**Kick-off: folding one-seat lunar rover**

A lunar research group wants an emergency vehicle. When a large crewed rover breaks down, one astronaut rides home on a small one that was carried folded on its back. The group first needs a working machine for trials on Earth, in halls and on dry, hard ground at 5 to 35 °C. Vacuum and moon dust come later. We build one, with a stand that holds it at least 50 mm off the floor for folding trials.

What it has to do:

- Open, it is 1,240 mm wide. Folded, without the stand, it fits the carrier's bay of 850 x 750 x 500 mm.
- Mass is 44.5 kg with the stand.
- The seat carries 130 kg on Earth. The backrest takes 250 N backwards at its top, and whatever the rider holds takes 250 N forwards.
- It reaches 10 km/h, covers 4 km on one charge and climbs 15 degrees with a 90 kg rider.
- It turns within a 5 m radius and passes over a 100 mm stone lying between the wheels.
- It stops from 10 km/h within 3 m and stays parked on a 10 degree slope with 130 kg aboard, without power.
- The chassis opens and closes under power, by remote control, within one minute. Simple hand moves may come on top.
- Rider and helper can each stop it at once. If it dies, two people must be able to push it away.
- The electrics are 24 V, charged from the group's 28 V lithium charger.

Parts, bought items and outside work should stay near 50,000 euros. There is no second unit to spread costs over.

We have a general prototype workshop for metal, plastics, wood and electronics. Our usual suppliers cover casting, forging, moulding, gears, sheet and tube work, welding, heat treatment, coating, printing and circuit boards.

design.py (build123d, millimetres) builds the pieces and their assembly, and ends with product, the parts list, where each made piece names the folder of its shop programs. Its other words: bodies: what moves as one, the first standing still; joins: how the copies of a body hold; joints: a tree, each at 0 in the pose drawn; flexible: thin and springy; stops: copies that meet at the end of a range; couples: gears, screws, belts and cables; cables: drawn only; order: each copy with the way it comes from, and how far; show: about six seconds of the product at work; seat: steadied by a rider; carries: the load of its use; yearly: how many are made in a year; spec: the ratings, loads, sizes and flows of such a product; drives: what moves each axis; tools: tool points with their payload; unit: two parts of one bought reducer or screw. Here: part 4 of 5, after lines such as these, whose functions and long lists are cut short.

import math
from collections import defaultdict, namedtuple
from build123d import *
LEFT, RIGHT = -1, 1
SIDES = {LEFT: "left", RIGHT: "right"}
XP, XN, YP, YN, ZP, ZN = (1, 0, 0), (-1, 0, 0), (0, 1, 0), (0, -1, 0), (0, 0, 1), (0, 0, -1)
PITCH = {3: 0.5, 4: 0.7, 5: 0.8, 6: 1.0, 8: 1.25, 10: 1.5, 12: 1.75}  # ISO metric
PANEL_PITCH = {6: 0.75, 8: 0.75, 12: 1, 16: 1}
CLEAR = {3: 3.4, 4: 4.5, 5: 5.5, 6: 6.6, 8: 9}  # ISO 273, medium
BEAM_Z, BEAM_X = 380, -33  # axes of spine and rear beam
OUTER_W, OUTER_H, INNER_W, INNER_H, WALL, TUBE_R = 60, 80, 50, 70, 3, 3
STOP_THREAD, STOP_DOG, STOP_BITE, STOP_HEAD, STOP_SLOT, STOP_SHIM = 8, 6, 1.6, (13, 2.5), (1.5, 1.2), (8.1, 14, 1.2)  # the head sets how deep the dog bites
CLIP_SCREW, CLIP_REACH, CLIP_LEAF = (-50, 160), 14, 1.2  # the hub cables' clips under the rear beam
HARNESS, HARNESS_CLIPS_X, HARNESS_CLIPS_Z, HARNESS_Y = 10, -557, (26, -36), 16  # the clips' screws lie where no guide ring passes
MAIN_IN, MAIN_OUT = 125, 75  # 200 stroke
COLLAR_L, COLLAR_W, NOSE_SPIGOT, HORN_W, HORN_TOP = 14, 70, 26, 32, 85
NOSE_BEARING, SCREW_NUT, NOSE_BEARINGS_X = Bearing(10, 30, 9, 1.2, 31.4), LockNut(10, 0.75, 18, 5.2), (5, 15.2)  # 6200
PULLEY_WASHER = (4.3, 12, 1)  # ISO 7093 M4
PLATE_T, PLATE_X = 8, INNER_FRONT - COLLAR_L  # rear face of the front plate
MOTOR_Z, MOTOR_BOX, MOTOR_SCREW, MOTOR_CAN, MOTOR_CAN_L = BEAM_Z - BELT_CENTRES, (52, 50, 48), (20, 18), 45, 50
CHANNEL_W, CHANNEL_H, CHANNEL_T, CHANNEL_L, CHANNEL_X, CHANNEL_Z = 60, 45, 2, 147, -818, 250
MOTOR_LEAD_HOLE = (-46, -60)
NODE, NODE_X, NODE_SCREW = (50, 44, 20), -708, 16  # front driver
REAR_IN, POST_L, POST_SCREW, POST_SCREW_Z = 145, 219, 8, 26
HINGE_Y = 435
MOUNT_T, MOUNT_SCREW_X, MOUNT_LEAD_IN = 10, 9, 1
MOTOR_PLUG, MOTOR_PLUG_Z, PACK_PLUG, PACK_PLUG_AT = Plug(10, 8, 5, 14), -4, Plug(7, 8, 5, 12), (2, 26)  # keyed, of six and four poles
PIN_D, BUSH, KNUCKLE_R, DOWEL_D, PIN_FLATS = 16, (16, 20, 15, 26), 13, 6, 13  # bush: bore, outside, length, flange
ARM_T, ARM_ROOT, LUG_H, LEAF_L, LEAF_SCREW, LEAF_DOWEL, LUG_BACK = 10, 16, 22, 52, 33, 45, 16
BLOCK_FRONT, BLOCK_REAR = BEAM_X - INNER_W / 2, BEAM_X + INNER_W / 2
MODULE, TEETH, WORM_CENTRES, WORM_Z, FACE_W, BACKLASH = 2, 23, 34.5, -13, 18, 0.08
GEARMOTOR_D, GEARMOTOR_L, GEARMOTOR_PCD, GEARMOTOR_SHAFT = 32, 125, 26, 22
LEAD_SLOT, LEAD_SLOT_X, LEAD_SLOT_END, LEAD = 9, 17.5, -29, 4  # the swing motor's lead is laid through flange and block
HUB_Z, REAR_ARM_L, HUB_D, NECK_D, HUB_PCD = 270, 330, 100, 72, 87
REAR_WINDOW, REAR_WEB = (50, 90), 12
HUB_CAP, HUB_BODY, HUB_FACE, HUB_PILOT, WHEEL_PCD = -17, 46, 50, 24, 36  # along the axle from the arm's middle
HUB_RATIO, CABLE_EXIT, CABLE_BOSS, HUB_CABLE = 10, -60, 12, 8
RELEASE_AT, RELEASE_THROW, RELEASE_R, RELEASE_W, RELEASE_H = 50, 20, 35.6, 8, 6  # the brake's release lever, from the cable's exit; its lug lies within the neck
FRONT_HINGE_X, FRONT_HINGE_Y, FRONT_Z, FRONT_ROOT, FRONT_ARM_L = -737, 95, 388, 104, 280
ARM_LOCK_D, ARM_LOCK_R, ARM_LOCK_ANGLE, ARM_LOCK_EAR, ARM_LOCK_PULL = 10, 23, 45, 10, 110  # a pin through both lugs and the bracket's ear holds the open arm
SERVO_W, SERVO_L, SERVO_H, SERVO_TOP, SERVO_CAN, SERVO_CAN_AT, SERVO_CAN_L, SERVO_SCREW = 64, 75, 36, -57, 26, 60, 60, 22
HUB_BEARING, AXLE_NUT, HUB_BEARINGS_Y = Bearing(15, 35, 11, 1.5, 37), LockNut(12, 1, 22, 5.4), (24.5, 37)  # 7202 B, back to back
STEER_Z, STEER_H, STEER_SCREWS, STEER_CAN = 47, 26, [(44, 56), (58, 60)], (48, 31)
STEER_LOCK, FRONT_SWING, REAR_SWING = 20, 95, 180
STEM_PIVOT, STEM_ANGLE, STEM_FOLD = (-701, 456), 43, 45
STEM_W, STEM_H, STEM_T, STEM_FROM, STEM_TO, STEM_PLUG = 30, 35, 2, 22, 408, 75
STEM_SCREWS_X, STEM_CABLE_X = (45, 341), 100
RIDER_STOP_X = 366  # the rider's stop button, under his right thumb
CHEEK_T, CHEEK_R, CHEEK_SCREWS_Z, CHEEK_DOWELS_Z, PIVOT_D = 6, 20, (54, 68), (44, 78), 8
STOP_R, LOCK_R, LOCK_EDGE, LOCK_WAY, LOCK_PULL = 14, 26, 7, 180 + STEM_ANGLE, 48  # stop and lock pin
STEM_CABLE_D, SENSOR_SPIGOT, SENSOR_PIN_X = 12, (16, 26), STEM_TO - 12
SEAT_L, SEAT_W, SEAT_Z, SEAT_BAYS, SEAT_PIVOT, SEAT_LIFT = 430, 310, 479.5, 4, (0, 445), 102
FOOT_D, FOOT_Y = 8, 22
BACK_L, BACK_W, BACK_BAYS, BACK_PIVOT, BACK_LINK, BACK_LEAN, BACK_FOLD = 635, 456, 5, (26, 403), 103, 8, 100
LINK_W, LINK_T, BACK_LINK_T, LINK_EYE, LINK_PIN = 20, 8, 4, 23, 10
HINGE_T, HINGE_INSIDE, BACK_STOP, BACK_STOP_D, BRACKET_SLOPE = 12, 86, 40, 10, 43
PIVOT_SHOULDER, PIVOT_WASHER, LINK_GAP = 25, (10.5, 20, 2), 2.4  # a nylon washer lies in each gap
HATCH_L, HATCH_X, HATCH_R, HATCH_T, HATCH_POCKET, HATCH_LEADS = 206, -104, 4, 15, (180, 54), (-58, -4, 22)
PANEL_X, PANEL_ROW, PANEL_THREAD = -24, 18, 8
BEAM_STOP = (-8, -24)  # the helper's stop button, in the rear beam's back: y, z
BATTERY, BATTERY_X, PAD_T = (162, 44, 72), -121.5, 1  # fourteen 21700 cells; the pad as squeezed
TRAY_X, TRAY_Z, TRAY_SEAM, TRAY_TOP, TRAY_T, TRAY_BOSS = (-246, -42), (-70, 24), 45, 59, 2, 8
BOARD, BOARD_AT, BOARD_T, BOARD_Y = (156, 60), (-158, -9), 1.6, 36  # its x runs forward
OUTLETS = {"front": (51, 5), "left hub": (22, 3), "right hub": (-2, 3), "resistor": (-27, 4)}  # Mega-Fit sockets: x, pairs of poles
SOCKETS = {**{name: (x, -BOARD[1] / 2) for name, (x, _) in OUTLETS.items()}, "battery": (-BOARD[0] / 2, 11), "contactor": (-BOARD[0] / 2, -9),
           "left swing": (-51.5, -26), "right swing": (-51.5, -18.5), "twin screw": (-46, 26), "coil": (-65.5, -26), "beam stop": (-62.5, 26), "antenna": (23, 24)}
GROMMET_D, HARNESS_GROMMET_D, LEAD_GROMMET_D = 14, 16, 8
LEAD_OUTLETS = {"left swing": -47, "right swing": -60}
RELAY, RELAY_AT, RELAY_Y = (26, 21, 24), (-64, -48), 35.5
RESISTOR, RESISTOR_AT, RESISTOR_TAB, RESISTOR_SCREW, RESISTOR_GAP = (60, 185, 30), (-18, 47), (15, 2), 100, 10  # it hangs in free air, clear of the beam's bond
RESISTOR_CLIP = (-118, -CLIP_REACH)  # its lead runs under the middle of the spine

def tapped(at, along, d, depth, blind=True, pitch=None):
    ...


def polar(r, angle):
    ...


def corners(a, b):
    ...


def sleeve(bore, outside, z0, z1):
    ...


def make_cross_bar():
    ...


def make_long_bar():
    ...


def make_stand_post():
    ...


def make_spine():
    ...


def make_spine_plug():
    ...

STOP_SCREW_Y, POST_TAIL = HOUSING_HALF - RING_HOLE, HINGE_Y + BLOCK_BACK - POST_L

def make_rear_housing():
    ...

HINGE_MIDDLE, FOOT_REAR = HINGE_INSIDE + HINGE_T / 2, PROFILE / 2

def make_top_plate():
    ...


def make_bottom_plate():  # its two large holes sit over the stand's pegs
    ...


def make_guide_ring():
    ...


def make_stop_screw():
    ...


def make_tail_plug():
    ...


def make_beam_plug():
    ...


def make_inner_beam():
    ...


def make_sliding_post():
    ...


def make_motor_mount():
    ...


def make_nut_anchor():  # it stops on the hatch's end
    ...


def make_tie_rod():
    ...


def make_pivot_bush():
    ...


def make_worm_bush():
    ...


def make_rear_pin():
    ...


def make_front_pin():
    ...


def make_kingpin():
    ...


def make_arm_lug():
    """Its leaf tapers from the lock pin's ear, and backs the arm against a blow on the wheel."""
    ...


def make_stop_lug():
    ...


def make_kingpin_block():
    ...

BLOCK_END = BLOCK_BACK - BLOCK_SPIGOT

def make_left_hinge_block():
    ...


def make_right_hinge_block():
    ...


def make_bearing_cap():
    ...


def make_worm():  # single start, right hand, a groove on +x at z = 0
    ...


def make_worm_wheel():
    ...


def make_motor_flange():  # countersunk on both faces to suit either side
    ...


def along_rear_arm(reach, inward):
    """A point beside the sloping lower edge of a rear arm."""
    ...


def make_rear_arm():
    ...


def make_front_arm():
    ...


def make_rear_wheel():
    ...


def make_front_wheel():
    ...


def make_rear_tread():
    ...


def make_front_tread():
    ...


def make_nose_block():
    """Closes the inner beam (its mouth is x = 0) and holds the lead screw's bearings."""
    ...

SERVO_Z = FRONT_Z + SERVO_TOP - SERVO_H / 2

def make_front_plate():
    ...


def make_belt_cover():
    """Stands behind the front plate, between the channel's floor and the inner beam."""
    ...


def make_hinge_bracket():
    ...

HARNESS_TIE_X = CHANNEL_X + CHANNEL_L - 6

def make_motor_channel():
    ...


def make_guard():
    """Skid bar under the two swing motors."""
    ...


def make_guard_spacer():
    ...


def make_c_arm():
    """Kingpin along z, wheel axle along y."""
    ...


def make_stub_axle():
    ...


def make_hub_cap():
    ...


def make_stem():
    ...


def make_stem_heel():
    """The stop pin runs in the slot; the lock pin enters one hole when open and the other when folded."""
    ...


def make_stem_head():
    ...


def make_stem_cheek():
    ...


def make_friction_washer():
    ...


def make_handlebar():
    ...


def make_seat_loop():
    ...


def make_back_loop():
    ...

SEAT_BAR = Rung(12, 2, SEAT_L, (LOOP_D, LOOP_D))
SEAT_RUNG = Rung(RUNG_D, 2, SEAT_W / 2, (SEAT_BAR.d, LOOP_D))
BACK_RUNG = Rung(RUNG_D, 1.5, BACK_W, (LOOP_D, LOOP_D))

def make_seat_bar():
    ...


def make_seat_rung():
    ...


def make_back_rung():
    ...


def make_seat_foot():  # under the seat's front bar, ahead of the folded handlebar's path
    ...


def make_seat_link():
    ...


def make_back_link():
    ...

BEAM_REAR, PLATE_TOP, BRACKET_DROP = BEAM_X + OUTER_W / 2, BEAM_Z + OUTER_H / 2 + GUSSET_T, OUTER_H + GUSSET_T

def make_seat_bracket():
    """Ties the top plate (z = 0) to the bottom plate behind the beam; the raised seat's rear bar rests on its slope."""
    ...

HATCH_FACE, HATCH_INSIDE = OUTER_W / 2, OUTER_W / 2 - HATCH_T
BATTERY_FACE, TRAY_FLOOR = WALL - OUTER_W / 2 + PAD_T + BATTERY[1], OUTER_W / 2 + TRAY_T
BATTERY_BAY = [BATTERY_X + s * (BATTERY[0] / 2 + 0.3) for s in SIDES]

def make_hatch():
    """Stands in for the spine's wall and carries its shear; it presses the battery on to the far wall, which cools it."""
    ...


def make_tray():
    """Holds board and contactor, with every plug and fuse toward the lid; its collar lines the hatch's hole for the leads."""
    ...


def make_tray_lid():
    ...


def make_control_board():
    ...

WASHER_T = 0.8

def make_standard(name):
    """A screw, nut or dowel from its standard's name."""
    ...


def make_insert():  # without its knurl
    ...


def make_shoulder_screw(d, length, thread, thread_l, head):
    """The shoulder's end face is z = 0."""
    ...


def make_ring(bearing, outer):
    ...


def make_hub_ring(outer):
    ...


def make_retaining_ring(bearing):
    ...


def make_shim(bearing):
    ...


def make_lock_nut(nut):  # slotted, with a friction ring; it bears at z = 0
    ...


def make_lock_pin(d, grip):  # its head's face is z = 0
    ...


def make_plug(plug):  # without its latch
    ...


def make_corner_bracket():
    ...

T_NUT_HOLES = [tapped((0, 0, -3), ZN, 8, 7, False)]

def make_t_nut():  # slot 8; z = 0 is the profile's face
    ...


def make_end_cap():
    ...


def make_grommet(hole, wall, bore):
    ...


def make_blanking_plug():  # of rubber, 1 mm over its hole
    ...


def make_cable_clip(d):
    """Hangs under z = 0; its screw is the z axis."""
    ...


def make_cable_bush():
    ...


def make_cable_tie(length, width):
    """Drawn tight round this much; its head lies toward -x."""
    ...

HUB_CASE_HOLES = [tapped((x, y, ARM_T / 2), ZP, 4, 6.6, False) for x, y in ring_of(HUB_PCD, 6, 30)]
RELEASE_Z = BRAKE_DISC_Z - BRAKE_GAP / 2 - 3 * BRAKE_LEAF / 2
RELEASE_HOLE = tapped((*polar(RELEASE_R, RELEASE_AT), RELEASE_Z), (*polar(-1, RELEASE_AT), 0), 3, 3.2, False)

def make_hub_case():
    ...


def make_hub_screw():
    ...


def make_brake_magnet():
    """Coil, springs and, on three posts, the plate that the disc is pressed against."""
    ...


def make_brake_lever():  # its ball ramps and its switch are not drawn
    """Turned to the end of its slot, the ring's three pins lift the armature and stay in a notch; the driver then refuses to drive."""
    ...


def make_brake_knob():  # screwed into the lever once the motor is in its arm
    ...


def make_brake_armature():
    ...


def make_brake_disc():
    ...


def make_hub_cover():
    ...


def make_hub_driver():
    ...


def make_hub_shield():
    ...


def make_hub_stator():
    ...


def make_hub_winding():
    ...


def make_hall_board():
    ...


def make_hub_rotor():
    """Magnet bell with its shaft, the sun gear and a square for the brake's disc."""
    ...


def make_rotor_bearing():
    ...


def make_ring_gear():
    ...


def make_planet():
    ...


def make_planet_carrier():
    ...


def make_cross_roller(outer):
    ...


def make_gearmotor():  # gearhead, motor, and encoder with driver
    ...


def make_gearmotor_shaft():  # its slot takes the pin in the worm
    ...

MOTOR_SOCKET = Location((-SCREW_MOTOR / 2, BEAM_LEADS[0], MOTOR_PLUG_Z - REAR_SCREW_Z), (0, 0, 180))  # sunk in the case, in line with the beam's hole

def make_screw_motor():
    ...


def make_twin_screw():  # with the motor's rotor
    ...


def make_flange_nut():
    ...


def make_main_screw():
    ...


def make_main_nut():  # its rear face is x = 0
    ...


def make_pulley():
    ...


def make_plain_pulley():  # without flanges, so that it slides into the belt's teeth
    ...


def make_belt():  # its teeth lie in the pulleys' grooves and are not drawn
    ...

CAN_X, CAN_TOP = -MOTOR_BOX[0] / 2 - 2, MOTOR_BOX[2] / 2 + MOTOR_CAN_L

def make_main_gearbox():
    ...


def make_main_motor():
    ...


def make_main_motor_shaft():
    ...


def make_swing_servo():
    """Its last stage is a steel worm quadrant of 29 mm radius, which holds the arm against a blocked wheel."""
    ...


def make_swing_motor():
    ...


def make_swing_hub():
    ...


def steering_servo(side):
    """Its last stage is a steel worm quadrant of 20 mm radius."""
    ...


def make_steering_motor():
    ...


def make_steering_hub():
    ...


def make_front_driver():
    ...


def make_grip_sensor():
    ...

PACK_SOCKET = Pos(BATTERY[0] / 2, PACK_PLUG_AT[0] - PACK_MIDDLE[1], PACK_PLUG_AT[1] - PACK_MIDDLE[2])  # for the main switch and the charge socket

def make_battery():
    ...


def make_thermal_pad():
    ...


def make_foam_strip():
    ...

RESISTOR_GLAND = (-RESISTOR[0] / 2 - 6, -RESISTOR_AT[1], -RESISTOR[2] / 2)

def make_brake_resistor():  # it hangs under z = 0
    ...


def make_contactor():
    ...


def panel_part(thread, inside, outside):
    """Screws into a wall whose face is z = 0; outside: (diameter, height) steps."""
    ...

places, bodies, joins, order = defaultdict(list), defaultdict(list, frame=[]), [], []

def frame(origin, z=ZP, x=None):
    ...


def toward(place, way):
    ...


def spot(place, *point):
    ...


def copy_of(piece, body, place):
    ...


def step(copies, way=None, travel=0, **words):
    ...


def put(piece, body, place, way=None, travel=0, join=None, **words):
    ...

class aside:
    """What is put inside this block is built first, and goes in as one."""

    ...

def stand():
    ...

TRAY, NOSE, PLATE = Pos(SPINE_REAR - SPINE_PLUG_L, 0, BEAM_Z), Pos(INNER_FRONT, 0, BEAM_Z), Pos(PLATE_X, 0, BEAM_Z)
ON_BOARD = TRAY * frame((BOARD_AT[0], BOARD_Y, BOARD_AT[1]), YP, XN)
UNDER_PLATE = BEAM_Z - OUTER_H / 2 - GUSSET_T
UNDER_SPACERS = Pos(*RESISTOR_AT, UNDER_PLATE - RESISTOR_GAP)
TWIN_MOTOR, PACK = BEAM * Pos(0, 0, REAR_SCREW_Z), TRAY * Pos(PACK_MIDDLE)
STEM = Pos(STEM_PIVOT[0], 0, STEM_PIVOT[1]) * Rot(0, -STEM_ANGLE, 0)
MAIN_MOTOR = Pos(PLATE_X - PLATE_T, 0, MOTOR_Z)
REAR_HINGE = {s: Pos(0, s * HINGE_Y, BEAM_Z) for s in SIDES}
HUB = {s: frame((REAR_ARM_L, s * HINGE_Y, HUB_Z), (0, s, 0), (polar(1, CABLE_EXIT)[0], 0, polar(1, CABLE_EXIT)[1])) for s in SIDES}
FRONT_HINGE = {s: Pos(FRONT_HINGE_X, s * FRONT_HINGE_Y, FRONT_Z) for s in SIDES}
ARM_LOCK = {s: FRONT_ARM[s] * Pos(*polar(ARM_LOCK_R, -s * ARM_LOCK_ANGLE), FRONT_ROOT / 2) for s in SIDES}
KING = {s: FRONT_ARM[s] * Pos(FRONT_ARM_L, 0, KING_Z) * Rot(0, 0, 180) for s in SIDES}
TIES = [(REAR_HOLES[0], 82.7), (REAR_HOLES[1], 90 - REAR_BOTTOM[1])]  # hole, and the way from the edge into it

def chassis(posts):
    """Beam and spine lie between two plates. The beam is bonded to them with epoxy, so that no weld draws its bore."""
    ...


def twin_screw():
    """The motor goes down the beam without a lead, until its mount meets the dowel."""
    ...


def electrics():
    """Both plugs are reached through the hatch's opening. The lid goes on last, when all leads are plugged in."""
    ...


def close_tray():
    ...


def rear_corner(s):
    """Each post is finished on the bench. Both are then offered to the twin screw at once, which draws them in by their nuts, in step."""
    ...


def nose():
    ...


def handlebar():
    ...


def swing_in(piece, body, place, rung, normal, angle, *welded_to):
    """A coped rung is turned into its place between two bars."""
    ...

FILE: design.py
def seat_and_backrest():
    """Both are TIG welded warm in a jig, stress relieved at 600 C, reamed in line at their links, and plated."""
    seat = Pos(SEAT_PIVOT[0], 0, SEAT_Z) * Rot(0, 0, 180)
    beside = lambda s, way, gap: s * (HINGE_MIDDLE + way * (HINGE_T / 2 + gap))  # way: 1 outboard of a bracket, -1 inboard
    with aside("seat", ZP, 80):
        loop = put("Seat loop", "seat", seat * Pos(SEAT_L, 0, 0) * Rot(0, 0, 180))
        bar = swing_in("Seat bar", "seat", seat * frame((0, 0, 0), YP, XP), SEAT_BAR, ZP, 15, loop)
        for s in SIDES:
            for k in range(1, SEAT_BAYS):
                swing_in("Seat rung", "seat", seat * frame((k * SEAT_L / SEAT_BAYS, 0, 0), XP, (0, s, 0)), SEAT_RUNG, ZP, 25, loop, bar)
            put("Seat foot", "seat", seat * frame((SEAT_L, s * FOOT_Y, 0), YP, ZN), ZN, 20, ("weld", loop))
            put("Seat link", "seat", Pos(SEAT_PIVOT[0], beside(s, 1, LINK_GAP + LINK_T / 2), SEAT_PIVOT[1]) * Rot(0, -90, 0), ZN, 20, ("weld", loop))
    link = Pos(BACK_PIVOT[0], 0, BACK_PIVOT[1]) * Rot(0, BACK_LEAN, 0)
    back = link * Pos(BACK_LINK, 0, 0) * Rot(0, -90, 0)
    with aside("backrest", toward(link, XP), 80):
        loop = put("Back loop", "backrest", back)
        links = [copy_of("Back link", "backrest", link * Pos(0, beside(s, way, LINK_GAP + BACK_LINK_T / 2), 0)) for s, way in corners(1, 1)]
        step(links, along=loop)
        joins.extend([name, loop, "weld"] for name in links)
        for k in range(1, BACK_BAYS):
            swing_in("Back rung", "backrest", back * frame((k * BACK_L / BACK_BAYS, -BACK_W / 2, 0), XP, YP), BACK_RUNG, toward(link, XP), 14, loop)
    for s in SIDES:
        out, inward = (0, s, 0), (0, -s, 0)
        at = lambda pivot, way, gap, facing: frame((pivot[0], beside(s, way, gap), pivot[1]), facing)
        put("Pivot washer", "frame", at(SEAT_PIVOT, 1, 0, out), XN, 30)
        put("Pivot washer", "frame", at(SEAT_PIVOT, 1, PIVOT_SHOULDER - HINGE_T, inward), out, 30)
        put("Pivot washer", "frame", at(BACK_PIVOT, 1, 0, out), ZP, 22)
        put("Pivot washer", "frame", at(BACK_PIVOT, -1, 0, inward), ZP, 22)
        for pivot, gap in ((SEAT_PIVOT, 0), (BACK_PIVOT, (PIVOT_SHOULDER - HINGE_T) / 2)):
            put("Pivot screw", "frame", at(pivot, -1, gap, out), out, 40)
            put("Lock nut M8", "frame", at(pivot, -1, gap, inward), inward, 15)


chassis(stand())
twin_screw()
for side in SIDES:
    rear_corner(side)
electrics()
nose()
stem_stop = handlebar()
close_tray()
seat_and_backrest()

# Screws that have no lock nut are set with medium thread locker.
STANDARD = {**{name: "ISO7380 " + name.split()[1] for name in places if name.startswith("Screw M")},
            "Cap screw M4x18": "ISO4762 M4x18", "Countersunk M3x16": "ISO10642 M3x16", "Countersunk M5x12": "ISO10642 M5x12", "Countersunk M5x16": "ISO10642 M5x16", "Peg M8x16": "ISO4026 M8x16",
            "Set screw M5x8": "ISO4026 M5x8", "Set screw M3x8": "ISO4026 M3x8", "Tapping screw": "TAPPING 2.2x6.5", "Lock nut M6": "ISO7040 M6", "Lock nut M8": "ISO7040 M8"}
DOWELS = {**{name: "ISO8734 " + name.split()[1] for name in places if name.startswith("Dowel")}, "Pull dowel 6x12": "DIN7979 6x12"}


def copies(piece, shape):
    return [place * shape for place in places[piece]]


if __name__ == "__main__":
    assembly = Compound(children=[
        *copies("Cross bar", make_cross_bar()),  # Cross bar
        *copies("Long bar", make_long_bar()),  # Long bar
        *copies("Stand post", make_stand_post()),  # Stand post
        *copies("T-nut", make_t_nut()),  # T-nut
        *copies("Corner bracket", make_corner_bracket()),  # Corner bracket
        *copies("Screw M8x16", make_standard(STANDARD["Screw M8x16"])),  # Screw M8x16
        *copies("End cap", make_end_cap()),  # End cap
        *copies("Peg M8x16", make_standard(STANDARD["Peg M8x16"])),  # Peg M8x16
        *copies("Rear housing", make_rear_housing()),  # Rear housing
        *copies("Top plate", make_top_plate()),  # Top plate
        *copies("Bottom plate", make_bottom_plate()),  # Bottom plate
        *copies("Seat bracket", make_seat_bracket()),  # Seat bracket
        *copies("Dowel 6x8", make_standard(DOWELS["Dowel 6x8"])),  # Dowel 6x8
        *copies("Dowel 10x28", make_standard(DOWELS["Dowel 10x28"])),  # Dowel 10x28
        *copies("Countersunk M5x16", make_standard(STANDARD["Countersunk M5x16"])),  # Countersunk M5x16
        *copies("Brake resistor", make_brake_resistor()),  # Brake resistor
        *copies("Resistor spacer", sleeve(CLEAR[4], 8, 0, RESISTOR_GAP)),  # Resistor spacer
        *copies("Screw motor", make_screw_motor()),  # Screw motor
        *copies("Twin screw", make_twin_screw()),  # Twin screw
        *copies("Motor plug", make_plug(MOTOR_PLUG)),  # Motor plug
        *copies("Motor mount", make_motor_mount()),  # Motor mount
        *copies("Cable bush", make_cable_bush()),  # Cable bush
        *copies("Screw M3x16", make_standard(STANDARD["Screw M3x16"])),  # Screw M3x16
        *copies("Screw M5x10", make_standard(STANDARD["Screw M5x10"])),  # Screw M5x10
        *copies("Cable clip", make_cable_clip(HUB_CABLE)),  # Cable clip
        *copies("Harness clip", make_cable_clip(HARNESS)),  # Harness clip
        *copies("Screw M4x5", make_standard(STANDARD["Screw M4x5"])),  # Screw M4x5
        *copies("Screw M4x6", make_standard(STANDARD["Screw M4x6"])),  # Screw M4x6
        *copies("Spine", make_spine()),  # Spine
        *copies("Spine plug", make_spine_plug()),  # Spine plug
        *copies("Grommet", make_grommet(GROMMET_D, TRAY_T, HUB_CABLE)),  # Grommet
        *copies("Harness grommet", make_grommet(HARNESS_GROMMET_D, TRAY_T, HARNESS)),  # Harness grommet
        *copies("Lead grommet", make_grommet(LEAD_GROMMET_D, TRAY_T, LEAD)),  # Lead grommet
        *copies("Screw M6x20", make_standard(STANDARD["Screw M6x20"])),  # Screw M6x20
        *copies("Hatch", make_hatch()),  # Hatch
        *copies("Stop button", panel_part(16, 18, [(20, 3), (12, 5), (29, 8)])),  # Stop button
        *copies("Main switch", panel_part(12, 15, [(16, 3), (10, 2)])),  # Main switch
        *copies("Antenna", panel_part(6, 10, [(10, 4), (8, 26)])),  # Antenna
        *copies("Charge socket", panel_part(8, 10, [(11, 3)])),  # Charge socket
        *copies("Tray", make_tray()),  # Tray
        *copies("Tray lid", make_tray_lid()),  # Tray lid
        *copies("Insert M3", make_insert()),  # Insert M3
        *copies("Screw M3x18", make_standard(STANDARD["Screw M3x18"])),  # Screw M3x18
        *copies("Contactor", make_contactor()),  # Contactor
        *copies("Tapping screw", make_standard(STANDARD["Tapping screw"])),  # Tapping screw
        *copies("Battery", make_battery()),  # Battery
        *copies("Pack plug", make_plug(PACK_PLUG)),  # Pack plug
        *copies("Thermal pad", make_thermal_pad()),  # Thermal pad
        *copies("Foam strip", make_foam_strip()),  # Foam strip
        *copies("Screw M4x12", make_standard(STANDARD["Screw M4x12"])),  # Screw M4x12
        *copies("Control board", make_control_board()),  # Control board
        *copies("Left hinge block", make_left_hinge_block()),  # Left hinge block
        *copies("Pivot bush", make_pivot_bush()),  # Pivot bush
        *copies("Worm bush", make_worm_bush()),  # Worm bush
        *copies("Rear pin", make_rear_pin()),  # Rear pin
        *copies("Worm wheel", make_worm_wheel()),  # Worm wheel
        *copies("Dowel 6x24", make_standard(DOWELS["Dowel 6x24"])),  # Dowel 6x24
        *copies("Bearing cap", make_bearing_cap()),  # Bearing cap
        *copies("Worm", make_worm()),  # Worm
        *copies("Dowel 3x16", make_standard(DOWELS["Dowel 3x16"])),  # Dowel 3x16
        *copies("Motor flange", make_motor_flange()),  # Motor flange
        *copies("Gearmotor", make_gearmotor()),  # Gearmotor
        *copies("Gearmotor shaft", make_gearmotor_shaft()),  # Gearmotor shaft
        *copies("Countersunk M3x16", make_standard(STANDARD["Countersunk M3x16"])),  # Countersunk M3x16
        *copies("Cap screw M4x18", make_standard(STANDARD["Cap screw M4x18"])),  # Cap screw M4x18
        *copies("Sliding post", make_sliding_post()),  # Sliding post
        *copies("Countersunk M5x12", make_standard(STANDARD["Countersunk M5x12"])),  # Countersunk M5x12
        *copies("Guide ring", make_guide_ring()),  # Guide ring
        *copies("Tail plug", make_tail_plug()),  # Tail plug
        *copies("Left flange nut", make_flange_nut()),  # Left flange nut
        *copies("Pull dowel 6x12", make_standard(DOWELS["Pull dowel 6x12"])),  # Pull dowel 6x12
        *copies("Stop shim", sleeve(*STOP_SHIM[:2], 0, STOP_SHIM[2])),  # Stop shim
        *copies("Stop screw", make_stop_screw()),  # Stop screw
        *copies("Stop lug", make_stop_lug()),  # Stop lug
        *copies("Arm lug", make_arm_lug()),  # Arm lug
        *copies("Rear arm", make_rear_arm()),  # Rear arm
        *copies("Dowel 6x18", make_standard(DOWELS["Dowel 6x18"])),  # Dowel 6x18
        *copies("Screw M6x18", make_standard(STANDARD["Screw M6x18"])),  # Screw M6x18
        *copies("Hub case", make_hub_case()),  # Hub case
        *copies("Hub cover", make_hub_cover()),  # Hub cover
        *copies("Hub screw", make_hub_screw()),  # Hub screw
        *copies("Brake magnet", make_brake_magnet()),  # Brake magnet
        *copies("Brake armature", make_brake_armature()),  # Brake armature
        *copies("Brake disc", make_brake_disc()),  # Brake disc
        *copies("Brake lever", make_brake_lever()),  # Brake lever
        *copies("Brake knob", make_brake_knob()),  # Brake knob
        *copies("Hub driver", make_hub_driver()),  # Hub driver
        *copies("Hub shield", make_hub_shield()),  # Hub shield
        *copies("Hub stator", make_hub_stator()),  # Hub stator
        *copies("Hub winding", make_hub_winding()),  # Hub winding
        *copies("Hall board", make_hall_board()),  # Hall board
        *copies("Ring gear", make_ring_gear()),  # Ring gear
        *copies("Cross roller outer ring", make_cross_roller(True)),  # Cross roller outer ring
        *copies("Rotor bearing", make_rotor_bearing()),  # Rotor bearing
        *copies("Hub rotor", make_hub_rotor()),  # Hub rotor
        *copies("Planet carrier", make_planet_carrier()),  # Planet carrier
        *copies("Cross roller inner ring", make_cross_roller(False)),  # Cross roller inner ring
        *copies("Planet", make_planet()),  # Planet
        *copies("Screw M4x16", make_standard(STANDARD["Screw M4x16"])),  # Screw M4x16
        *copies("Rear wheel", make_rear_wheel()),  # Rear wheel
        *copies("Rear tread", make_rear_tread()),  # Rear tread
        *copies("Cable tie", make_cable_tie(REAR_WEB + HUB_CABLE + 0.8, ARM_T)),  # Cable tie
        *copies("Harness tie", make_cable_tie(CHANNEL_T + HARNESS, HARNESS)),  # Harness tie
        *copies("Right hinge block", make_right_hinge_block()),  # Right hinge block
        *copies("Right flange nut", make_flange_nut()),  # Right flange nut
        *copies("Nose block", make_nose_block()),  # Nose block
        *copies("Screw retaining ring", make_retaining_ring(NOSE_BEARING)),  # Screw retaining ring
        *copies("Screw bearing outer ring", make_ring(NOSE_BEARING, True)),  # Screw bearing outer ring
        *copies("Screw bearing inner ring", make_ring(NOSE_BEARING, False)),  # Screw bearing inner ring
        *copies("Main screw", make_main_screw()),  # Main screw
        *copies("Main nut", make_main_nut()),  # Main nut
        *copies("Tie rod", make_tie_rod()),  # Tie rod
        *copies("Nut anchor", make_nut_anchor()),  # Nut anchor
        *copies("Screw shim", make_shim(NOSE_BEARING)),  # Screw shim
        *copies("Screw nut", make_lock_nut(SCREW_NUT)),  # Screw nut
        *copies("Pulley", make_pulley()),  # Pulley
        *copies("Plain pulley", make_plain_pulley()),  # Plain pulley
        *copies("Pulley washer", sleeve(*PULLEY_WASHER[:2], 0, PULLEY_WASHER[2])),  # Pulley washer
        *copies("Set screw M3x8", make_standard(STANDARD["Set screw M3x8"])),  # Set screw M3x8
        *copies("Inner beam", make_inner_beam()),  # Inner beam
        *copies("Beam plug", make_beam_plug()),  # Beam plug
        *copies("Screw M6x14", make_standard(STANDARD["Screw M6x14"])),  # Screw M6x14
        *copies("Front plate", make_front_plate()),  # Front plate
        *copies("Main gearbox", make_main_gearbox()),  # Main gearbox
        *copies("Main motor", make_main_motor()),  # Main motor
        *copies("Main motor shaft", make_main_motor_shaft()),  # Main motor shaft
        *copies("Washer M4", sleeve(4.3, 9, 0, WASHER_T)),  # Washer M4
        *copies("Dowel 6x16", make_standard(DOWELS["Dowel 6x16"])),  # Dowel 6x16
        *copies("Belt", make_belt()),  # Belt
        *copies("Blanking plug", make_blanking_plug()),  # Blanking plug
        *copies("Belt cover", make_belt_cover()),  # Belt cover
        *copies("Motor channel", make_motor_channel()),  # Motor channel
        *copies("Screw M4x8", make_standard(STANDARD["Screw M4x8"])),  # Screw M4x8
        *copies("Front driver", make_front_driver()),  # Front driver
        *copies("Hinge bracket", make_hinge_bracket()),  # Hinge bracket
        *copies("Screw M6x16", make_standard(STANDARD["Screw M6x16"])),  # Screw M6x16
        *copies("Front arm", make_front_arm()),  # Front arm
        *copies("Kingpin block", make_kingpin_block()),  # Kingpin block
        *copies("Front pin", make_front_pin()),  # Front pin
        *copies("Arm lock pin", make_lock_pin(ARM_LOCK_D, FRONT_ROOT)),  # Arm lock pin
        *copies("Swing servo", make_swing_servo()),  # Swing servo
        *copies("Swing motor", make_swing_motor()),  # Swing motor
        *copies("Swing hub", make_swing_hub()),  # Swing hub
        *copies("Screw M5x16", make_standard(STANDARD["Screw M5x16"])),  # Screw M5x16
        *copies("C-arm", make_c_arm()),  # C-arm
        *copies("Hub retaining ring", make_retaining_ring(HUB_BEARING)),  # Hub retaining ring
        *copies("Hub bearing outer ring", make_hub_ring(True)),  # Hub bearing outer ring
        *copies("Hub bearing inner ring", make_hub_ring(False)),  # Hub bearing inner ring
        *copies("Stub axle", make_stub_axle()),  # Stub axle
        *copies("Axle shim", make_shim(HUB_BEARING)),  # Axle shim
        *copies("Axle nut", make_lock_nut(AXLE_NUT)),  # Axle nut
        *copies("Hub cap", make_hub_cap()),  # Hub cap
        *copies("Kingpin", make_kingpin()),  # Kingpin
        *copies("Left steering servo", steering_servo(LEFT)),  # Left steering servo
        *copies("Steering motor", make_steering_motor()),  # Steering motor
        *copies("Steering hub", make_steering_hub()),  # Steering hub
        *copies("Screw M5x20", make_standard(STANDARD["Screw M5x20"])),  # Screw M5x20
        *copies("Front wheel", make_front_wheel()),  # Front wheel
        *copies("Front tread", make_front_tread()),  # Front tread
        *copies("Right steering servo", steering_servo(RIGHT)),  # Right steering servo
        *copies("Guard spacer", make_guard_spacer()),  # Guard spacer
        *copies("Guard", make_guard()),  # Guard
        *copies("Screw M4x30", make_standard(STANDARD["Screw M4x30"])),  # Screw M4x30
        *copies("Stem cheek", make_stem_cheek()),  # Stem cheek
        *copies("Screw M6x55", make_standard(STANDARD["Screw M6x55"])),  # Screw M6x55
        *copies("Lock nut M6", make_standard(STANDARD["Lock nut M6"])),  # Lock nut M6
        *copies("Stem", make_stem()),  # Stem
        *copies("Stem heel", make_stem_heel()),  # Stem heel
        *copies("Stem head", make_stem_head()),  # Stem head
        *copies("Stem grommet", make_grommet(STEM_CABLE_D, STEM_T, 8)),  # Stem grommet
        *copies("Grip sensor", make_grip_sensor()),  # Grip sensor
        *copies("Dowel 6x30", make_standard(DOWELS["Dowel 6x30"])),  # Dowel 6x30
        *copies("Handlebar", make_handlebar()),  # Handlebar
        *copies("Set screw M5x8", make_standard(STANDARD["Set screw M5x8"])),  # Set screw M5x8
        *copies("Friction washer", make_friction_washer()),  # Friction washer
        *copies("Screw M8x55", make_standard(STANDARD["Screw M8x55"])),  # Screw M8x55
        *copies("Lock nut M8", make_standard(STANDARD["Lock nut M8"])),  # Lock nut M8
        *copies("Lock pin", make_lock_pin(DOWEL_D, HORN_W + 2 * CHEEK_T)),  # Lock pin
        *copies("Dowel 6x45", make_standard(DOWELS["Dowel 6x45"])),  # Dowel 6x45
        *copies("Seat loop", make_seat_loop()),  # Seat loop
        *copies("Seat bar", make_seat_bar()),  # Seat bar
        *copies("Seat rung", make_seat_rung()),  # Seat rung
        *copies("Seat foot", make_seat_foot()),  # Seat foot
        *copies("Seat link", make_seat_link()),  # Seat link
        *copies("Back loop", make_back_loop()),  # Back loop
        *copies("Back rung", make_back_rung()),  # Back rung
        *copies("Back link", make_back_link()),  # Back link
        *copies("Pivot screw", make_shoulder_screw(LINK_PIN, PIVOT_SHOULDER, 8, 11, 16)),  # Pivot screw
        *copies("Pivot washer", sleeve(*PIVOT_WASHER[:2], 0, PIVOT_WASHER[2])),  # Pivot washer
    ])

# ---------------------------------------------------------------- the product

ALUMINIUM, STEEL, BRONZE, ACETAL = "aluminium 6061-T6", "alloy steel 42CrMo4", "phosphor bronze", "acetal (POM)"
MADE = {
    (ALUMINIUM, "aluminium"): ["Spine", "Spine plug", "Rear housing", "Top plate", "Bottom plate", "Tail plug", "Beam plug", "Inner beam", "Sliding post", "Motor mount", "Hatch",
                               "Left hinge block", "Right hinge block", "Bearing cap", "Motor flange", "Rear wheel", "Front wheel", "Tie rod", "Nut anchor",
                               "Motor channel", "Guard", "Guard spacer", "C-arm", "Stem", "Stem heel", "Stem head", "Stem cheek", "Seat bracket"],
    ("aluminium 7075-T6", "aluminium"): ["Arm lug", "Stop lug", "Kingpin block", "Hinge bracket", "Nose block", "Front arm", "Rear arm", "Front plate", "Handlebar"],
    ("aluminium 6063-T6", "aluminium"): ["Cross bar", "Long bar", "Stand post"],
    (STEEL, "chrome"): ["Seat loop", "Back loop", "Seat bar", "Seat rung", "Back rung", "Seat foot", "Seat link", "Back link"],
    (STEEL, "steel"): ["Rear pin", "Front pin", "Kingpin", "Stub axle", "Stop screw"],
    ("case-hardening steel 16MnCr5", "steel"): ["Worm"],
    (BRONZE, "bronze"): ["Pivot bush", "Worm bush"],
    (ACETAL, "black plastic"): ["Guide ring", "Hub cap"],
    ("phenolic laminate", "brown plastic"): ["Friction washer"],
    ("rubber NBR", "#b01e32 rubber"): ["Rear tread", "Front tread"],  # strips, drawn without their bonded butt joint
    ("PA12", "grey plastic"): ["Tray", "Tray lid", "Belt cover"],
    ("FR4", "green"): ["Control board"]}
HUB_MOTOR = "geared hub motor 24 V 350 W with 10:1 planetary reducer, spring-applied 5 N m brake with hand release lever, Hall sensors and CAN driver"
SWING_MOTOR = "brushless planetary servo 24 V 90 W, 69 rpm, 8 N m, with absolute multi-turn encoder and CAN driver"
TWIN_SCREW = "double-ended lead screw servo, brushless, 24 V 80 W, 0.5 N m, Tr12x3 left and right hand, with absolute multi-turn encoder, CAN driver and two nuts"
MAIN_DRIVE = "right-angle gear motor 24 V 200 W, 750 rpm, 2.4 N m, with absolute multi-turn encoder"
MAIN_SCREW = "lead screw Tr16x4 with machined end and flanged bronze nut"
SWING_SERVO = "double-worm part-turn servo 24 V 60 W, 50 N m, 3 rpm, static holding torque 200 N m, with absolute encoder and CAN driver"
STEERING_SERVO = "double-worm steering servo 24 V 30 W, 400:1, 12 N m, 10 rpm, static holding torque 80 N m, with absolute encoder, CAN driver and 6 mm hexagon on the motor's shaft for a hand key"
HUB_BEARING_NAME = "sealed angular contact ball bearing 7202 B, 15 x 35 x 11, for universal pairing"


def female(holes):
    return [{"male": False, "d": h.d, "pitch": h.pitch, "from": h.at, "to": [p + h.depth * a for p, a in zip(h.at, h.along)]} for h in holes]


def bought(name, finish, material, grams, holes=(), male=(), pitch=PITCH):
    threads = female(holes) + [{"male": True, "d": d, "pitch": pitch[d], "from": a, "to": b} for d, a, b in male]
    return {"bought": name, "finish": finish, "material": material, "grams": grams, **({"threads": threads} if threads else {})}


def lock_nut(nut, grams):
    return bought(f"self-locking bearing nut M{nut.thread} x {nut.pitch}", "steel", "steel", grams, [tapped((0, 0, 0), ZN, nut.thread, nut.height, False, nut.pitch)])


def hardened_dowel(name):
    d, length = map(float, name.split()[1].split("x"))
    return bought("hardened dowel pin " + name, "steel", "steel", round(0.00785 * math.pi * d * d / 4 * length, 1))

def in_wall(d):
    return {"male": [(d, (0, 0, 0), (0, 0, -PANEL_THREAD))], "pitch": PANEL_PITCH}


# Rails: battery 25.2 V (7S2P, 9 Ah, 227 Wh, with its own management board and 40 A fuse); the main switch turns that board's output off.
#   Drive rail 24 V, 35 A peak: battery - contactor - control board, which fuses every branch.
#   Standby rail 24 V, 5 A: from the battery and from the drive rail, each by a 7 A fuse and a diode, so the rolling hub motors feed it if the battery cuts out.
#   Logic 3.3 V, 0.5 A: standby rail - 1 A fuse - step-down converter on the control board.
#   Held rail 24 V, 4.5 A: standby rail - a transistor that a timer on the board opens 3 s after the contactor drops - steering servos, grip sensor and, by a 2 A fuse, both brake coils.
#   Stop loop 24 V, 0.1 A: battery - 0.5 A fuse - one contact of each stop button and the resistor's thermal switch - contactor's coil - its transistor - the buttons' other contacts - ground.
#     Either channel drops the contactor, a short between the two blows the fuse, and the controller reads both and does not start again unless both have opened.
#   The charge socket goes straight to the battery's management board. The charger is external, and stops at 28 V: a charged pack still takes 16 A and 40 Wh from braking.
# Hub motors (16 A each from the battery, 20 A fuse): driver, Hall board and brake in the motor; one cable each with power, CAN and two cores for the brake.
# Twin screw servo (3.3 A) and rear swing servos (3.8 A each): driver and absolute encoder in the motor; a power and CAN lead each, with a 5 A fuse.
# Front harness (one sheath: drive rail by a 15 A fuse, held rail, CAN, four cores of the stop loop) - front driver: bridge and encoder input for the main motor (10 A),
#   fused sockets for both swing servos on the drive rail and for both steering servos and the grip sensor on the held rail, and a socket that passes the stop loop to the stem.
# Service brake: the hub motors feed the battery, which takes 27 A; above 29.4 V a chopper on the board feeds the 1 ohm resistor, 29 A, by a 30 A fuse and 4 mm2 cores.
#   The controller keeps the chopper's mean to 300 W by slowing the rover, to 8 km/h on a 10 % slope.
# Stop: a stop button, a blown fuse, a hot resistor or a battery that cuts out drops the contactor at once, and nothing drives. The hub motors brake as generators at 1.6 m/s2,
#   which locks no wheel at a grip of 0.6, and stop from 15 km/h in 5.5 m and 2.6 s with the steering alive. A lost radio or grip does the same.
# Parking brake: springs close both hub brakes, 50 N m each, at standstill or when the held rail opens. A lever on each hub frees its brake, to push the rover.
# The worms and lead screws lock themselves, and a pin locks each open front arm. Folding runs with no rider, one step at a time, and only while the remote's key is held.
#   Driving ends at a tenth of the charge, which is kept for folding.
def cable(d, finish, *runs):
    """runs: a body, then the points that lie on it."""
    points = [(body, Vector(p)) for body, *ps in runs for p in ps]
    ways = [c - a if b in (a, c) else (b - a) / (b - a).dot(b - a) + (c - b) / (c - b).dot(c - b)  # along the arc through a point and its neighbours
            for (_, a), (_, b), (_, c) in zip(points[:1] + points, points, points[1:] + points[-1:])]
    return {"d": d, "finish": finish, "through": [[body, [round(v, 1) for v in p], [round(v, 3) for v in way.normalized()]] for (body, p), way in zip(points, ways)]}


def socket(name, above=1, across=0, up=0):
    """A point over one of the control board's sockets."""
    x, y = SOCKETS[name]
    return spot(ON_BOARD, x + across, y + up, BOARD_T + above)


def outlet(x, below=0):
    """A point in or under the tray's grommet at the board's x."""
    return spot(TRAY, BOARD_AT[0] - x, TRAY_SEAM, TRAY_Z[0] - below)


def power_outlet(name):
    x = OUTLETS[name][0]
    return socket(name, TRAY_SEAM - BOARD_Y - BOARD_T), outlet(x), outlet(x, 4)


def clip_way(s, dx=0, dz=0):
    return [(CLIP_SCREW[0] - CLIP_REACH + dx, s * (CLIP_SCREW[1] + k * 14), UNDER_PLATE - CLIP_LEAF - HUB_CABLE / 2 + dz) for k in SIDES]


def hub_cable(s):
    x, y = outlet(OUTLETS[f"{SIDES[s]} hub"][0])[0], s * HINGE_Y
    on_arm = lambda u, z, off=0: (u, y - s * off, BEAM_Z + z)
    ties = [on_arm(*(c + v for c, v in zip(centre, polar(-d / 2 - REAR_WEB - HUB_CABLE / 2 - 0.4, angle)))) for (centre, d), angle in TIES]
    under = [(x, 37, 288), (x + 3, 16, 281), (x + 22, -12, 300), (x + 70, -30, 328), (-120, -62, 329)] if s == LEFT else [(x + 4, 53, 288), (x + 24, 66, 281), (x + 70, 78, 298), (-110, 100, 324)]
    return cable(HUB_CABLE, "black rubber", ("frame", *power_outlet(f"{SIDES[s]} hub"), *under, *clip_way(s), (-62, s * 228, 282)),
                 (f"{SIDES[s]} post", (-40, s * 318, 238)),
                 (f"{SIDES[s]} rear arm", on_arm(42, -112, 30), on_arm(92, -72, 3), *ties, on_arm(*along_rear_arm(115, -6), 5), on_arm(290, -158, 10), on_arm(335, -182, 11), spot(HUB[s], 62, s * 8, -12), spot(HUB[s], NECK_D / 2 + CABLE_BOSS / 2, 0, -12)))


def swing_cable(s):  # tied along the hub cable, whose loop takes up the slide's stroke
    name, lane = f"{SIDES[s]} swing", BEAM_X + LEAD_SLOT_X - 2
    x, on_post = outlet(LEAD_OUTLETS[name])[0], lambda u, v, z=0: (u, s * (HINGE_Y + v), BEAM_Z + z)
    motor_end, over = BLOCK_END - MOUNT_T - GEARMOTOR_L, LEAD_OUTLETS[name] - SOCKETS[name][0]
    under = [(x + 3, 41, 295), (x + 16, 28, 291), (x + 46, 18, 300), (-128, -18, 312), (-104, -62, 322)] if s == LEFT else [(x + 4, 48, 295), (x + 22, 58, 292), (-108, 92, 318)]
    return cable(LEAD, "black rubber", ("frame", socket(name, 4), socket(name, 16, over / 2, -12), outlet(LEAD_OUTLETS[name], -4), outlet(LEAD_OUTLETS[name], 4), *under, *clip_way(s, 4, -6), (-56, s * 228, 281)),
                 (f"{SIDES[s]} post", (-32, s * 312, 244), on_post(12, -62, -92), on_post(20, -44, -34), on_post(9, -35, -3), on_post(BLOCK_REAR + 2, -31.5), on_post(lane + 3, -34.5), on_post(lane, -42), on_post(lane, BLOCK_END - MOUNT_T),
                  on_post(lane, motor_end + 30), on_post(-WORM_CENTRES + 11, motor_end + 12, WORM_Z + 11.5)))


def front_cables(s):
    top, y = CHANNEL_Z + CHANNEL_T + NODE[2] + 6, s * FRONT_HINGE_Y
    can = spot(KING[s], STEER_CAN[0], s * STEER_CAN[1], STEER_Z - 58)
    return [cable(4, "black rubber", ("nose", (NODE_X + 16, s * 11, top), (NODE_X + 16, s * 11, top + 14), (NODE_X + 16, s * 32, top + 36), (NODE_X + 16, y - s * SERVO_W / 2, SERVO_Z))),
            cable(4, "black rubber", ("nose", (NODE_X, s * 11, top), (NODE_X, s * 11, top + 25), (NODE_X + 6, s * 34, 328), (NODE_X + 22, s * 60, 342)),
                  (f"{SIDES[s]} front arm", (FRONT_HINGE_X + 22, s * 175, 345), (FRONT_HINGE_X + 2, s * 235, 305), (can[0] + 2, can[1] - s * 42, can[2] - 6), (can[0], can[1] - s * 18, can[2] - 28),
                   (can[0], can[1], can[2] - 12), can))]


def motor_lead(d, finish, lane, *end):
    """From the front driver, round the belt's cover and through the plate; three lanes lie side by side in its bush."""
    (y, z), x = (c + v for c, v in zip((MOTOR_LEAD_HOLE[0], BEAM_Z + MOTOR_LEAD_HOLE[1]), polar(2, 120 * lane))), PLATE_X - PLATE_T
    start = (NODE_X - 16, -11 + 3 * (lane - 1))
    return cable(d, finish, ("nose", (*start, 278), (*start, 296), (NODE_X - 20, y + 8, z - 2), (PLATE_X + 10, y, z), (x - 2, y, z), *end))


def brush_lead(s, finish):
    x = PLATE_X - PLATE_T
    return motor_lead(2.5, finish, int(s > 0), (x - 12, -38 + 2 * s, 334), (x - 12, -24 + 4 * s, MOTOR_Z + CAN_TOP + 12), spot(MAIN_MOTOR, CAN_X + 10, s * 14, CAN_TOP + 16), spot(MAIN_MOTOR, CAN_X, s * 14, CAN_TOP + 6))


ENCODER_LEAD = motor_lead(2, "black plastic", 2, spot(MAIN_MOTOR, -10, -42, 38), spot(MAIN_MOTOR, -8, -24, 34), spot(MAIN_MOTOR, -6, -19, MOTOR_BOX[2] / 2))


def in_tray(*points):
    return [spot(TRAY, *p) for p in points]


def through_hatch(lane):
    """From the spine's rear end, behind the hatch's web and out by the tray's collar; its lanes lie side by side in it."""
    x, z = (c + v for c, v in zip(HATCH_LEADS, polar(6, 40 * lane)))
    return in_tray((BATTERY_BAY[1] + 1, 20.5, z), (x + 2, 25, z), (x, TRAY_FLOOR + 2, z))


def tray_leads(s):
    """One pole of each of the battery, the contactor and its coil."""
    pole, pack, top = ("red plastic", "black plastic")[s > 0], BATTERY_X + BATTERY[0] / 2, RELAY_AT[1] + RELAY[2] / 2
    wire = lambda d, finish, *points: cable(d, finish, ("frame", *points))
    return [wire(3, pole, *in_tray((pack, 2, 9 * s), (pack + 10, 12, 9 * s)), *through_hatch(2 + 5 * (s > 0)), socket("battery", 6, -11, 3.6 * s), socket("battery", 4, 10, 3.6 * s)),
            wire(3, "red plastic", *in_tray((RELAY_AT[0] + 8 + 3 * s, 48, top), (RELAY_AT[0] + 8 + 3 * s, 46, top + 6)), socket("contactor", 5, -13, 3.6 * s), socket("contactor", 4, 10, 3.6 * s)),
            wire(1.3, pole, *in_tray((RELAY_AT[0] - 9 + s, 50, top), (RELAY_AT[0] - 13 + s, 52, top + 5)), socket("coil", 14, s - 5, 2), socket("coil", 1, s))]


def panel_lead(lane, z, deep, *loop):
    """Two cores from the battery's plug to the main switch or the charge socket; the loop lets the hatch lie 100 mm from the spine."""
    start = spot(PACK * PACK_SOCKET, PACK_PLUG.body, 0, lane)
    return cable(3, "black rubber", ("frame", start, Vector(start) + (5, 0, 0), *in_tray(*loop, (PANEL_X, HATCH_FACE - deep - 8, z), (PANEL_X, HATCH_FACE - deep, z))))


def harness():
    """It is clipped to the spine's far side. Its loop rolls between the lower clip and the tie in the motor channel, and stays 20 mm above the guard's underside."""
    x, y, (upper, lower), floor = outlet(OUTLETS["front"][0])[0], OUTER_W / 2 + CLIP_LEAF + HARNESS / 2, [BEAM_Z + z for z in HARNESS_CLIPS_Z], CHANNEL_Z + CHANNEL_T + HARNESS / 2
    bend = lambda u0, z0, r, angles: [(u0 + u, y, z0 + v) for u, v in (polar(r, a) for a in angles)]
    r, roll, dip = (upper - lower) / 2, HARNESS_CLIPS_X + 30 + MAIN_OUT / 2, outlet(0, 4)[2]
    return cable(HARNESS, "black rubber", ("frame", *power_outlet("front"), *[(u, v + k, z) for (u, v, z), k in zip(bend(x - r, dip - 2, r, range(-45, -181, -45)), (7, 4, 1, 0))],
                                           *bend(x - 4 * r, upper - 2 * r, 2 * r, (10, 50, 90)), (HARNESS_CLIPS_X + 10, y, upper), *bend(HARNESS_CLIPS_X - 6, lower + r, r, range(90, 271, 45)), (HARNESS_CLIPS_X + 10, y, lower),
                                           *bend(roll, (lower + floor) / 2, (lower - floor) / 2, range(90, -91, -45)), (roll - 8, y - 1, floor)),
                 ("nose", (HARNESS_TIE_X + 6, HARNESS_Y, floor), (NODE_X + NODE[0] / 2, HARNESS_Y, floor)))


def resistor_lead():
    x, clip, gland = outlet(OUTLETS["resistor"][0])[0], UNDER_PLATE - CLIP_LEAF - HARNESS / 2, Vector(spot(UNDER_SPACERS, *RESISTOR_GLAND))
    return cable(HARNESS, "black rubber", ("frame", *power_outlet("resistor"), (x + 7, 38, 282), (x + 25, 22, 272), (x + 44, 7, 283), (x + 60, 0, 306), (x + 80, 0, 324), *[(RESISTOR_CLIP[0] + k * 7, 0, clip) for k in SIDES], gland - (10, 0, 0), gland))


def stem_lead(d, lane, socket_y, *end):
    """From the front driver up the stem; two lanes lie side by side in its grommet."""
    return cable(d, "black rubber", ("nose", (NODE_X - 16, socket_y, 278), (NODE_X - 16, socket_y, 300 + 2 * lane), (NODE_X - 10 + 2 * lane, 47 + lane, 350), (NODE_X + 6 - 2 * lane, 45 + 2 * lane, 430)),
                 ("stem", *[spot(STEM, x, y, 2 * lane) for x, y in ((60, 35), (STEM_CABLE_X - 3, 25), (STEM_CABLE_X + 4, 7), (160, 0), (330, 0))], *[spot(STEM, *p) for p in end]))


CABLES = [
    *[hub_cable(s) for s in SIDES], *[swing_cable(s) for s in SIDES], *front_cables(LEFT), *front_cables(RIGHT), brush_lead(LEFT, "red plastic"), brush_lead(RIGHT, "black plastic"), ENCODER_LEAD,
    *tray_leads(LEFT), *tray_leads(RIGHT), harness(), resistor_lead(),
    panel_lead(2, PANEL_ROW, 15, (-7, -8, 27), (-6, -20, 8), (-18, -22, -10), (-32, -19, 0), (-28, -6, 15)),
    panel_lead(-2, -PANEL_ROW, 10, (-12, -6, 22), (-12, -15, 4), (-12, -20, -18), (-22, -14, -30), (-27, 0, -24)),
    cable(1.4, "black plastic", ("frame", *in_tray((PANEL_X, HATCH_FACE - 10, 0), (PANEL_X - 6, 14, 0)), *through_hatch(3.5), *in_tray((-72, 50, 6), (-100, 52, 12), (-150, 51, 14)), socket("antenna", 9, -8), socket("antenna"))),  # to the radio module's own socket
    cable(LEAD, "black rubber", ("frame", *[spot(TWIN_MOTOR * MOTOR_SOCKET, MOTOR_PLUG.body + k, 0, 0) for k in (0, 10)], *in_tray((-10, 2, -6)), *through_hatch(5), socket("twin screw", 15, -24, -12), socket("twin screw", 4))),
    cable(3.5, "yellow plastic", ("frame", (BEAM_REAR - 18, BEAM_STOP[0], BEAM_Z + BEAM_STOP[1]), (BEAM_X - 18, BEAM_STOP[0], BEAM_Z - 20), *in_tray((26, BEAM_STOP[0], -18), (0, 0, -14)),
                                  *through_hatch(0), socket("beam stop", 14, -8, -6), socket("beam stop", 1))),
    stem_lead(3.5, -1, 0, (RIDER_STOP_X - 14, 0, -2), (RIDER_STOP_X - 4, STEM_W / 2 - 18, -2)),
    stem_lead(3, 1, 11, (RIDER_STOP_X - 14, -1, 2), (RIDER_STOP_X - 6, -5, 2), (RIDER_STOP_X + 6, -5, 1), (STEM_TO + 2 - SENSOR_SPIGOT[1], -3, 0)),
]

SHOW = [
    {"move": {"left rear wheel": 720, "right rear wheel": 720, "left steering": -STEER_LOCK, "right steering": 18}, "seconds": 1.2},
    {"move": {"left steering": 0, "right steering": 0, "seat": 70}, "seconds": 0.6},
    {"move": {"main slide": MAIN_IN, "lock pin": LOCK_PULL}, "seconds": 0.6},
    {"move": {"handlebar": STEM_FOLD, **{f"{n} arm lock": ARM_LOCK_PULL for n in SIDES.values()}}, "seconds": 0.5},
    {"move": {"lock pin": 0, **{f"{n} front swing": FRONT_SWING for n in SIDES.values()}, **{f"{n} steering": FRONT_SWING for n in SIDES.values()}}, "seconds": 1},
    {"move": {"seat": 0, **{f"{n} arm lock": 0 for n in SIDES.values()}, **{f"{n} rear swing": REAR_SWING for n in SIDES.values()}}, "seconds": 1.4},
    {"move": {"left slide": REAR_IN, "backrest": BACK_FOLD}, "seconds": 1.2}]


def joint(name, kind, on, moves, at, axis, span=None, **words):
    return {"name": name, "type": kind, "on": on, "moves": moves, "at": list(at), "axis": list(axis), **({"range": span} if span else {}), **words}


def side_joints(s):
    n, k, hinge, king = SIDES[s], 1 + (s > 0), spot(REAR_HINGE[s], 0, 0, 0), spot(KING[s], 0, 0, 0)
    return [joint(f"{n} slide", "slide", "frame", f"{n} post", (BEAM_X, s * STOP_SCREW_Y, BEAM_Z), (0, -s, 0), [0, REAR_IN]),
            joint(f"{n} rear swing", "hinge", f"{n} post", f"{n} rear arm", hinge, (0, 0, s), [0, REAR_SWING]),
            joint(f"{n} worm", "hinge", f"{n} post", f"{n} worm", (-WORM_CENTRES, hinge[1], BEAM_Z + WORM_Z), (0, s, 0)),
            joint(f"{n} rear wheel", "hinge", f"{n} rear arm", f"{n} rear wheel", spot(HUB[s], 0, 0, HUB_BODY - 4), YN),
            joint(f"{n} hub rotor", "hinge", f"{n} rear arm", f"{n} hub rotor", spot(HUB[s], 0, 0, 6), YN),
            joint(f"{n} brake release", "hinge", f"{n} rear arm", f"{n} brake lever", spot(HUB[s], 0, 0, RELEASE_Z), (0, s, 0), [0, RELEASE_THROW], holds_by=[f"Brake lever-{k}", f"Brake magnet-{k}"]),
            joint(f"{n} front swing", "hinge", "nose", f"{n} front arm", spot(FRONT_HINGE[s], 0, 0, 0), (0, 0, -s), [0, FRONT_SWING], after={f"{n} arm lock": ARM_LOCK_PULL, f"{n} steering": FRONT_SWING}),
            joint(f"{n} arm lock", "slide", f"{n} front arm", f"{n} arm lock", spot(ARM_LOCK[s], 0, 0, -LUG_H / 2), ZP, [0, ARM_LOCK_PULL], comes_out=True),
            joint(f"{n} steering", "hinge", f"{n} front arm", f"{n} knuckle", king, (0, 0, s), [-STEER_LOCK, FRONT_SWING]),
            joint(f"{n} front wheel", "hinge", f"{n} knuckle", f"{n} front wheel", (king[0], king[1] + s * HUB_BEARINGS_Y[1], king[2]), YN)]


def side_couples(s):
    n, k = SIDES[s], 1 + (s > 0)
    return [{"follows": f"{n} worm", "drive": f"{n} rear swing", "ratio": TEETH, "between": [f"Worm-{k}", f"Worm wheel-{k}"]},
            {"follows": f"{n} hub rotor", "drive": f"{n} rear wheel", "ratio": HUB_RATIO, "between": [f"Hub rotor-{k}", f"Planet-{3 * k}"], "unit": True}]


def side_drives(s):
    n, k = SIDES[s], 1 + (s > 0)
    return [{"joint": f"{n} rear wheel", "by": [f"Hub stator-{k}", f"Hub rotor-{k}"], "rated": 15, "peak": 50, "speed": 1200, "brake": True},
            {"joint": f"{n} rear swing", "by": [f"Gearmotor-{k}", f"Gearmotor shaft-{k}"], "rated": 50, "peak": 55, "speed": 18},
            {"joint": f"{n} front swing", "by": [f"Swing servo-{k}", f"Swing hub-{k}"], "rated": 50, "peak": 65, "speed": 18},
            {"joint": f"{n} steering", "by": [f"{n.title()} steering servo-1", f"Steering hub-{k}"], "rated": 12, "peak": 20, "speed": 60}]


product = {
    "name": "Folding one-seat lunar rover on its trial stand",
    "yearly": 1,  # a single research prototype
    "pieces": {
        **{name: {"folder": name.lower().replace(" ", "_").replace("-", "_"), "material": material, "finish": finish} for (material, finish), names in MADE.items() for name in names},
        **{name: {"bought": norm, "finish": "stainless steel"} for name, norm in STANDARD.items()},
        **{name: hardened_dowel(norm) for name, norm in DOWELS.items()},
        "Washer M4": {"bought": "ISO7089 M4", "finish": "stainless steel"},
        "Pivot washer": {"bought": "NYLON M10", "finish": "white plastic"},
        "Pulley washer": bought("large washer ISO 7093 M4", "stainless steel", "stainless steel", 0.8),
        "Insert M3": {"bought": "INSERT M3x4", "finish": "brass"},
        "Stop shim": bought("shim ring DIN 988 8 x 14 x 1.2", "steel", "steel", 1),
        "Resistor spacer": bought("stainless spacer 8 x 4.5 x 10", "stainless steel", "stainless steel", 2.7),
        "Axle nut": lock_nut(AXLE_NUT, 10),
        "Screw nut": lock_nut(SCREW_NUT, 6),
        "Lock pin": bought("ball-lock pin 6 x 44 with push button", "stainless steel", "stainless steel", 18),
        "Arm lock pin": bought("ball-lock pin 10 x 104 of 17-4 PH with push button", "stainless steel", "stainless steel", 78),
        **{f"Screw bearing {ring} ring": {"bought": "BEARING 6200"} for ring in ("outer", "inner")},
        **{f"Hub bearing {ring} ring": bought(HUB_BEARING_NAME, "steel", "steel", grams) for ring, grams in (("outer", 29), ("inner", 16))},
        "Hub retaining ring": {**bought("retaining ring DIN 472 35 x 1.5", "blackened steel", "spring steel", 3.5), "flexible": True},
        "Screw retaining ring": {**bought("retaining ring DIN 472 30 x 1.2", "blackened steel", "spring steel", 2), "flexible": True},
        "Axle shim": bought("shim ring DIN 988 15 x 21 x 1.5", "steel", "steel", 2),
        "Screw shim": bought("shim ring DIN 988 10 x 16 x 1.2", "steel", "steel", 1.2),
        "Worm wheel": bought("throated worm wheel CuSn12Ni, module 2, 23 teeth, for a right-hand worm 2 x 22.4 to DIN 3976, bored 16 H7 and cross-drilled", "bronze", "bronze", 298),
        "Pivot screw": bought("low-head shoulder screw 10 x 25, M8, class 12.9", "steel", "steel", 24, male=[(8, (0, 0, 0), (0, 0, -11))]),
        "Corner bracket": bought("die-cast corner bracket 40 x 40, slot 8", "grey paint", "aluminium", 45),
        "T-nut": bought("T-slot nut M8, slot 8", "zinc steel", "steel", 11, T_NUT_HOLES),
        "End cap": bought("profile end cap 40 x 40", "black plastic", "PA6", 9),
        "Grommet": bought("split strain-relief grommet 14 for 8 mm cable", "black rubber", "rubber", 1),
        "Harness grommet": bought("split strain-relief grommet 16 for 10 mm cable", "black rubber", "rubber", 1.2),
        "Lead grommet": bought("split strain-relief grommet 8 for 4 mm cable", "black rubber", "rubber", 0.4),
        "Stem grommet": bought("cable grommet 12 x 8", "black rubber", "rubber", 0.5),
        "Blanking plug": bought("rubber blanking plug 34", "#b4b8bc rubber", "rubber", 4),
        "Cable clip": bought("P-clip for 8 mm cable", "#d8dc8c plastic", "PA6", 0.7),
        "Harness clip": bought("P-clip for 10 mm cable", "#d8dc8c plastic", "PA6", 0.8),
        "Harness tie": bought("cable tie 3 mm", "#d8dc8c plastic", "PA6", 0.3),
        "Motor plug": bought("keyed plug, six poles, 3 mm pitch", "black plastic", "PA6", 2.5),
        "Pack plug": bought("keyed plug, four poles, 3 mm pitch", "black plastic", "PA6", 1.7),
        "Cable bush": bought("cable bush 12 x 10", "black plastic", "PA6", 0.5),
        "Cable tie": bought("cable tie 3 mm", "#d8dc8c plastic", "PA6", 0.4),
        "Hub case": bought(HUB_MOTOR, "black paint", "aluminium", 195, HUB_CASE_HOLES),
        "Hub cover": bought(HUB_MOTOR, "black paint", "aluminium", 50),
        "Hub screw": bought(HUB_MOTOR, "stainless steel", "stainless steel", 0.4),
        "Hub driver": bought(HUB_MOTOR, "green plastic", "FR4", 20),
        "Hub shield": bought(HUB_MOTOR, "black paint", "aluminium", 125),
        "Hub stator": bought(HUB_MOTOR, "steel", "steel", 205),
        "Hub winding": bought(HUB_MOTOR, "copper", "copper", 150),
        "Hall board": bought(HUB_MOTOR, "green plastic", "FR4", 5),
        "Hub rotor": bought(HUB_MOTOR, "steel", "steel", 265),
        "Brake magnet": bought(HUB_MOTOR, "zinc steel", "steel", 225),
        "Brake armature": bought(HUB_MOTOR, "zinc steel", "steel", 40),
        "Brake disc": bought(HUB_MOTOR, "brown plastic", "phenolic laminate", 12),
        "Brake lever": bought(HUB_MOTOR, "blackened steel", "steel", 17, [RELEASE_HOLE]),
        "Brake knob": bought("knob 8 x 14 with M3 stud", "black paint", "aluminium", 1.7, male=[(3, (0, 0, 0), (0, 0, -3))]),
        "Rotor bearing": bought(HUB_MOTOR, "steel", "steel", 6),
        "Ring gear": bought(HUB_MOTOR, "steel", "steel", 42),
        "Planet": bought(HUB_MOTOR, "steel", "steel", 31),
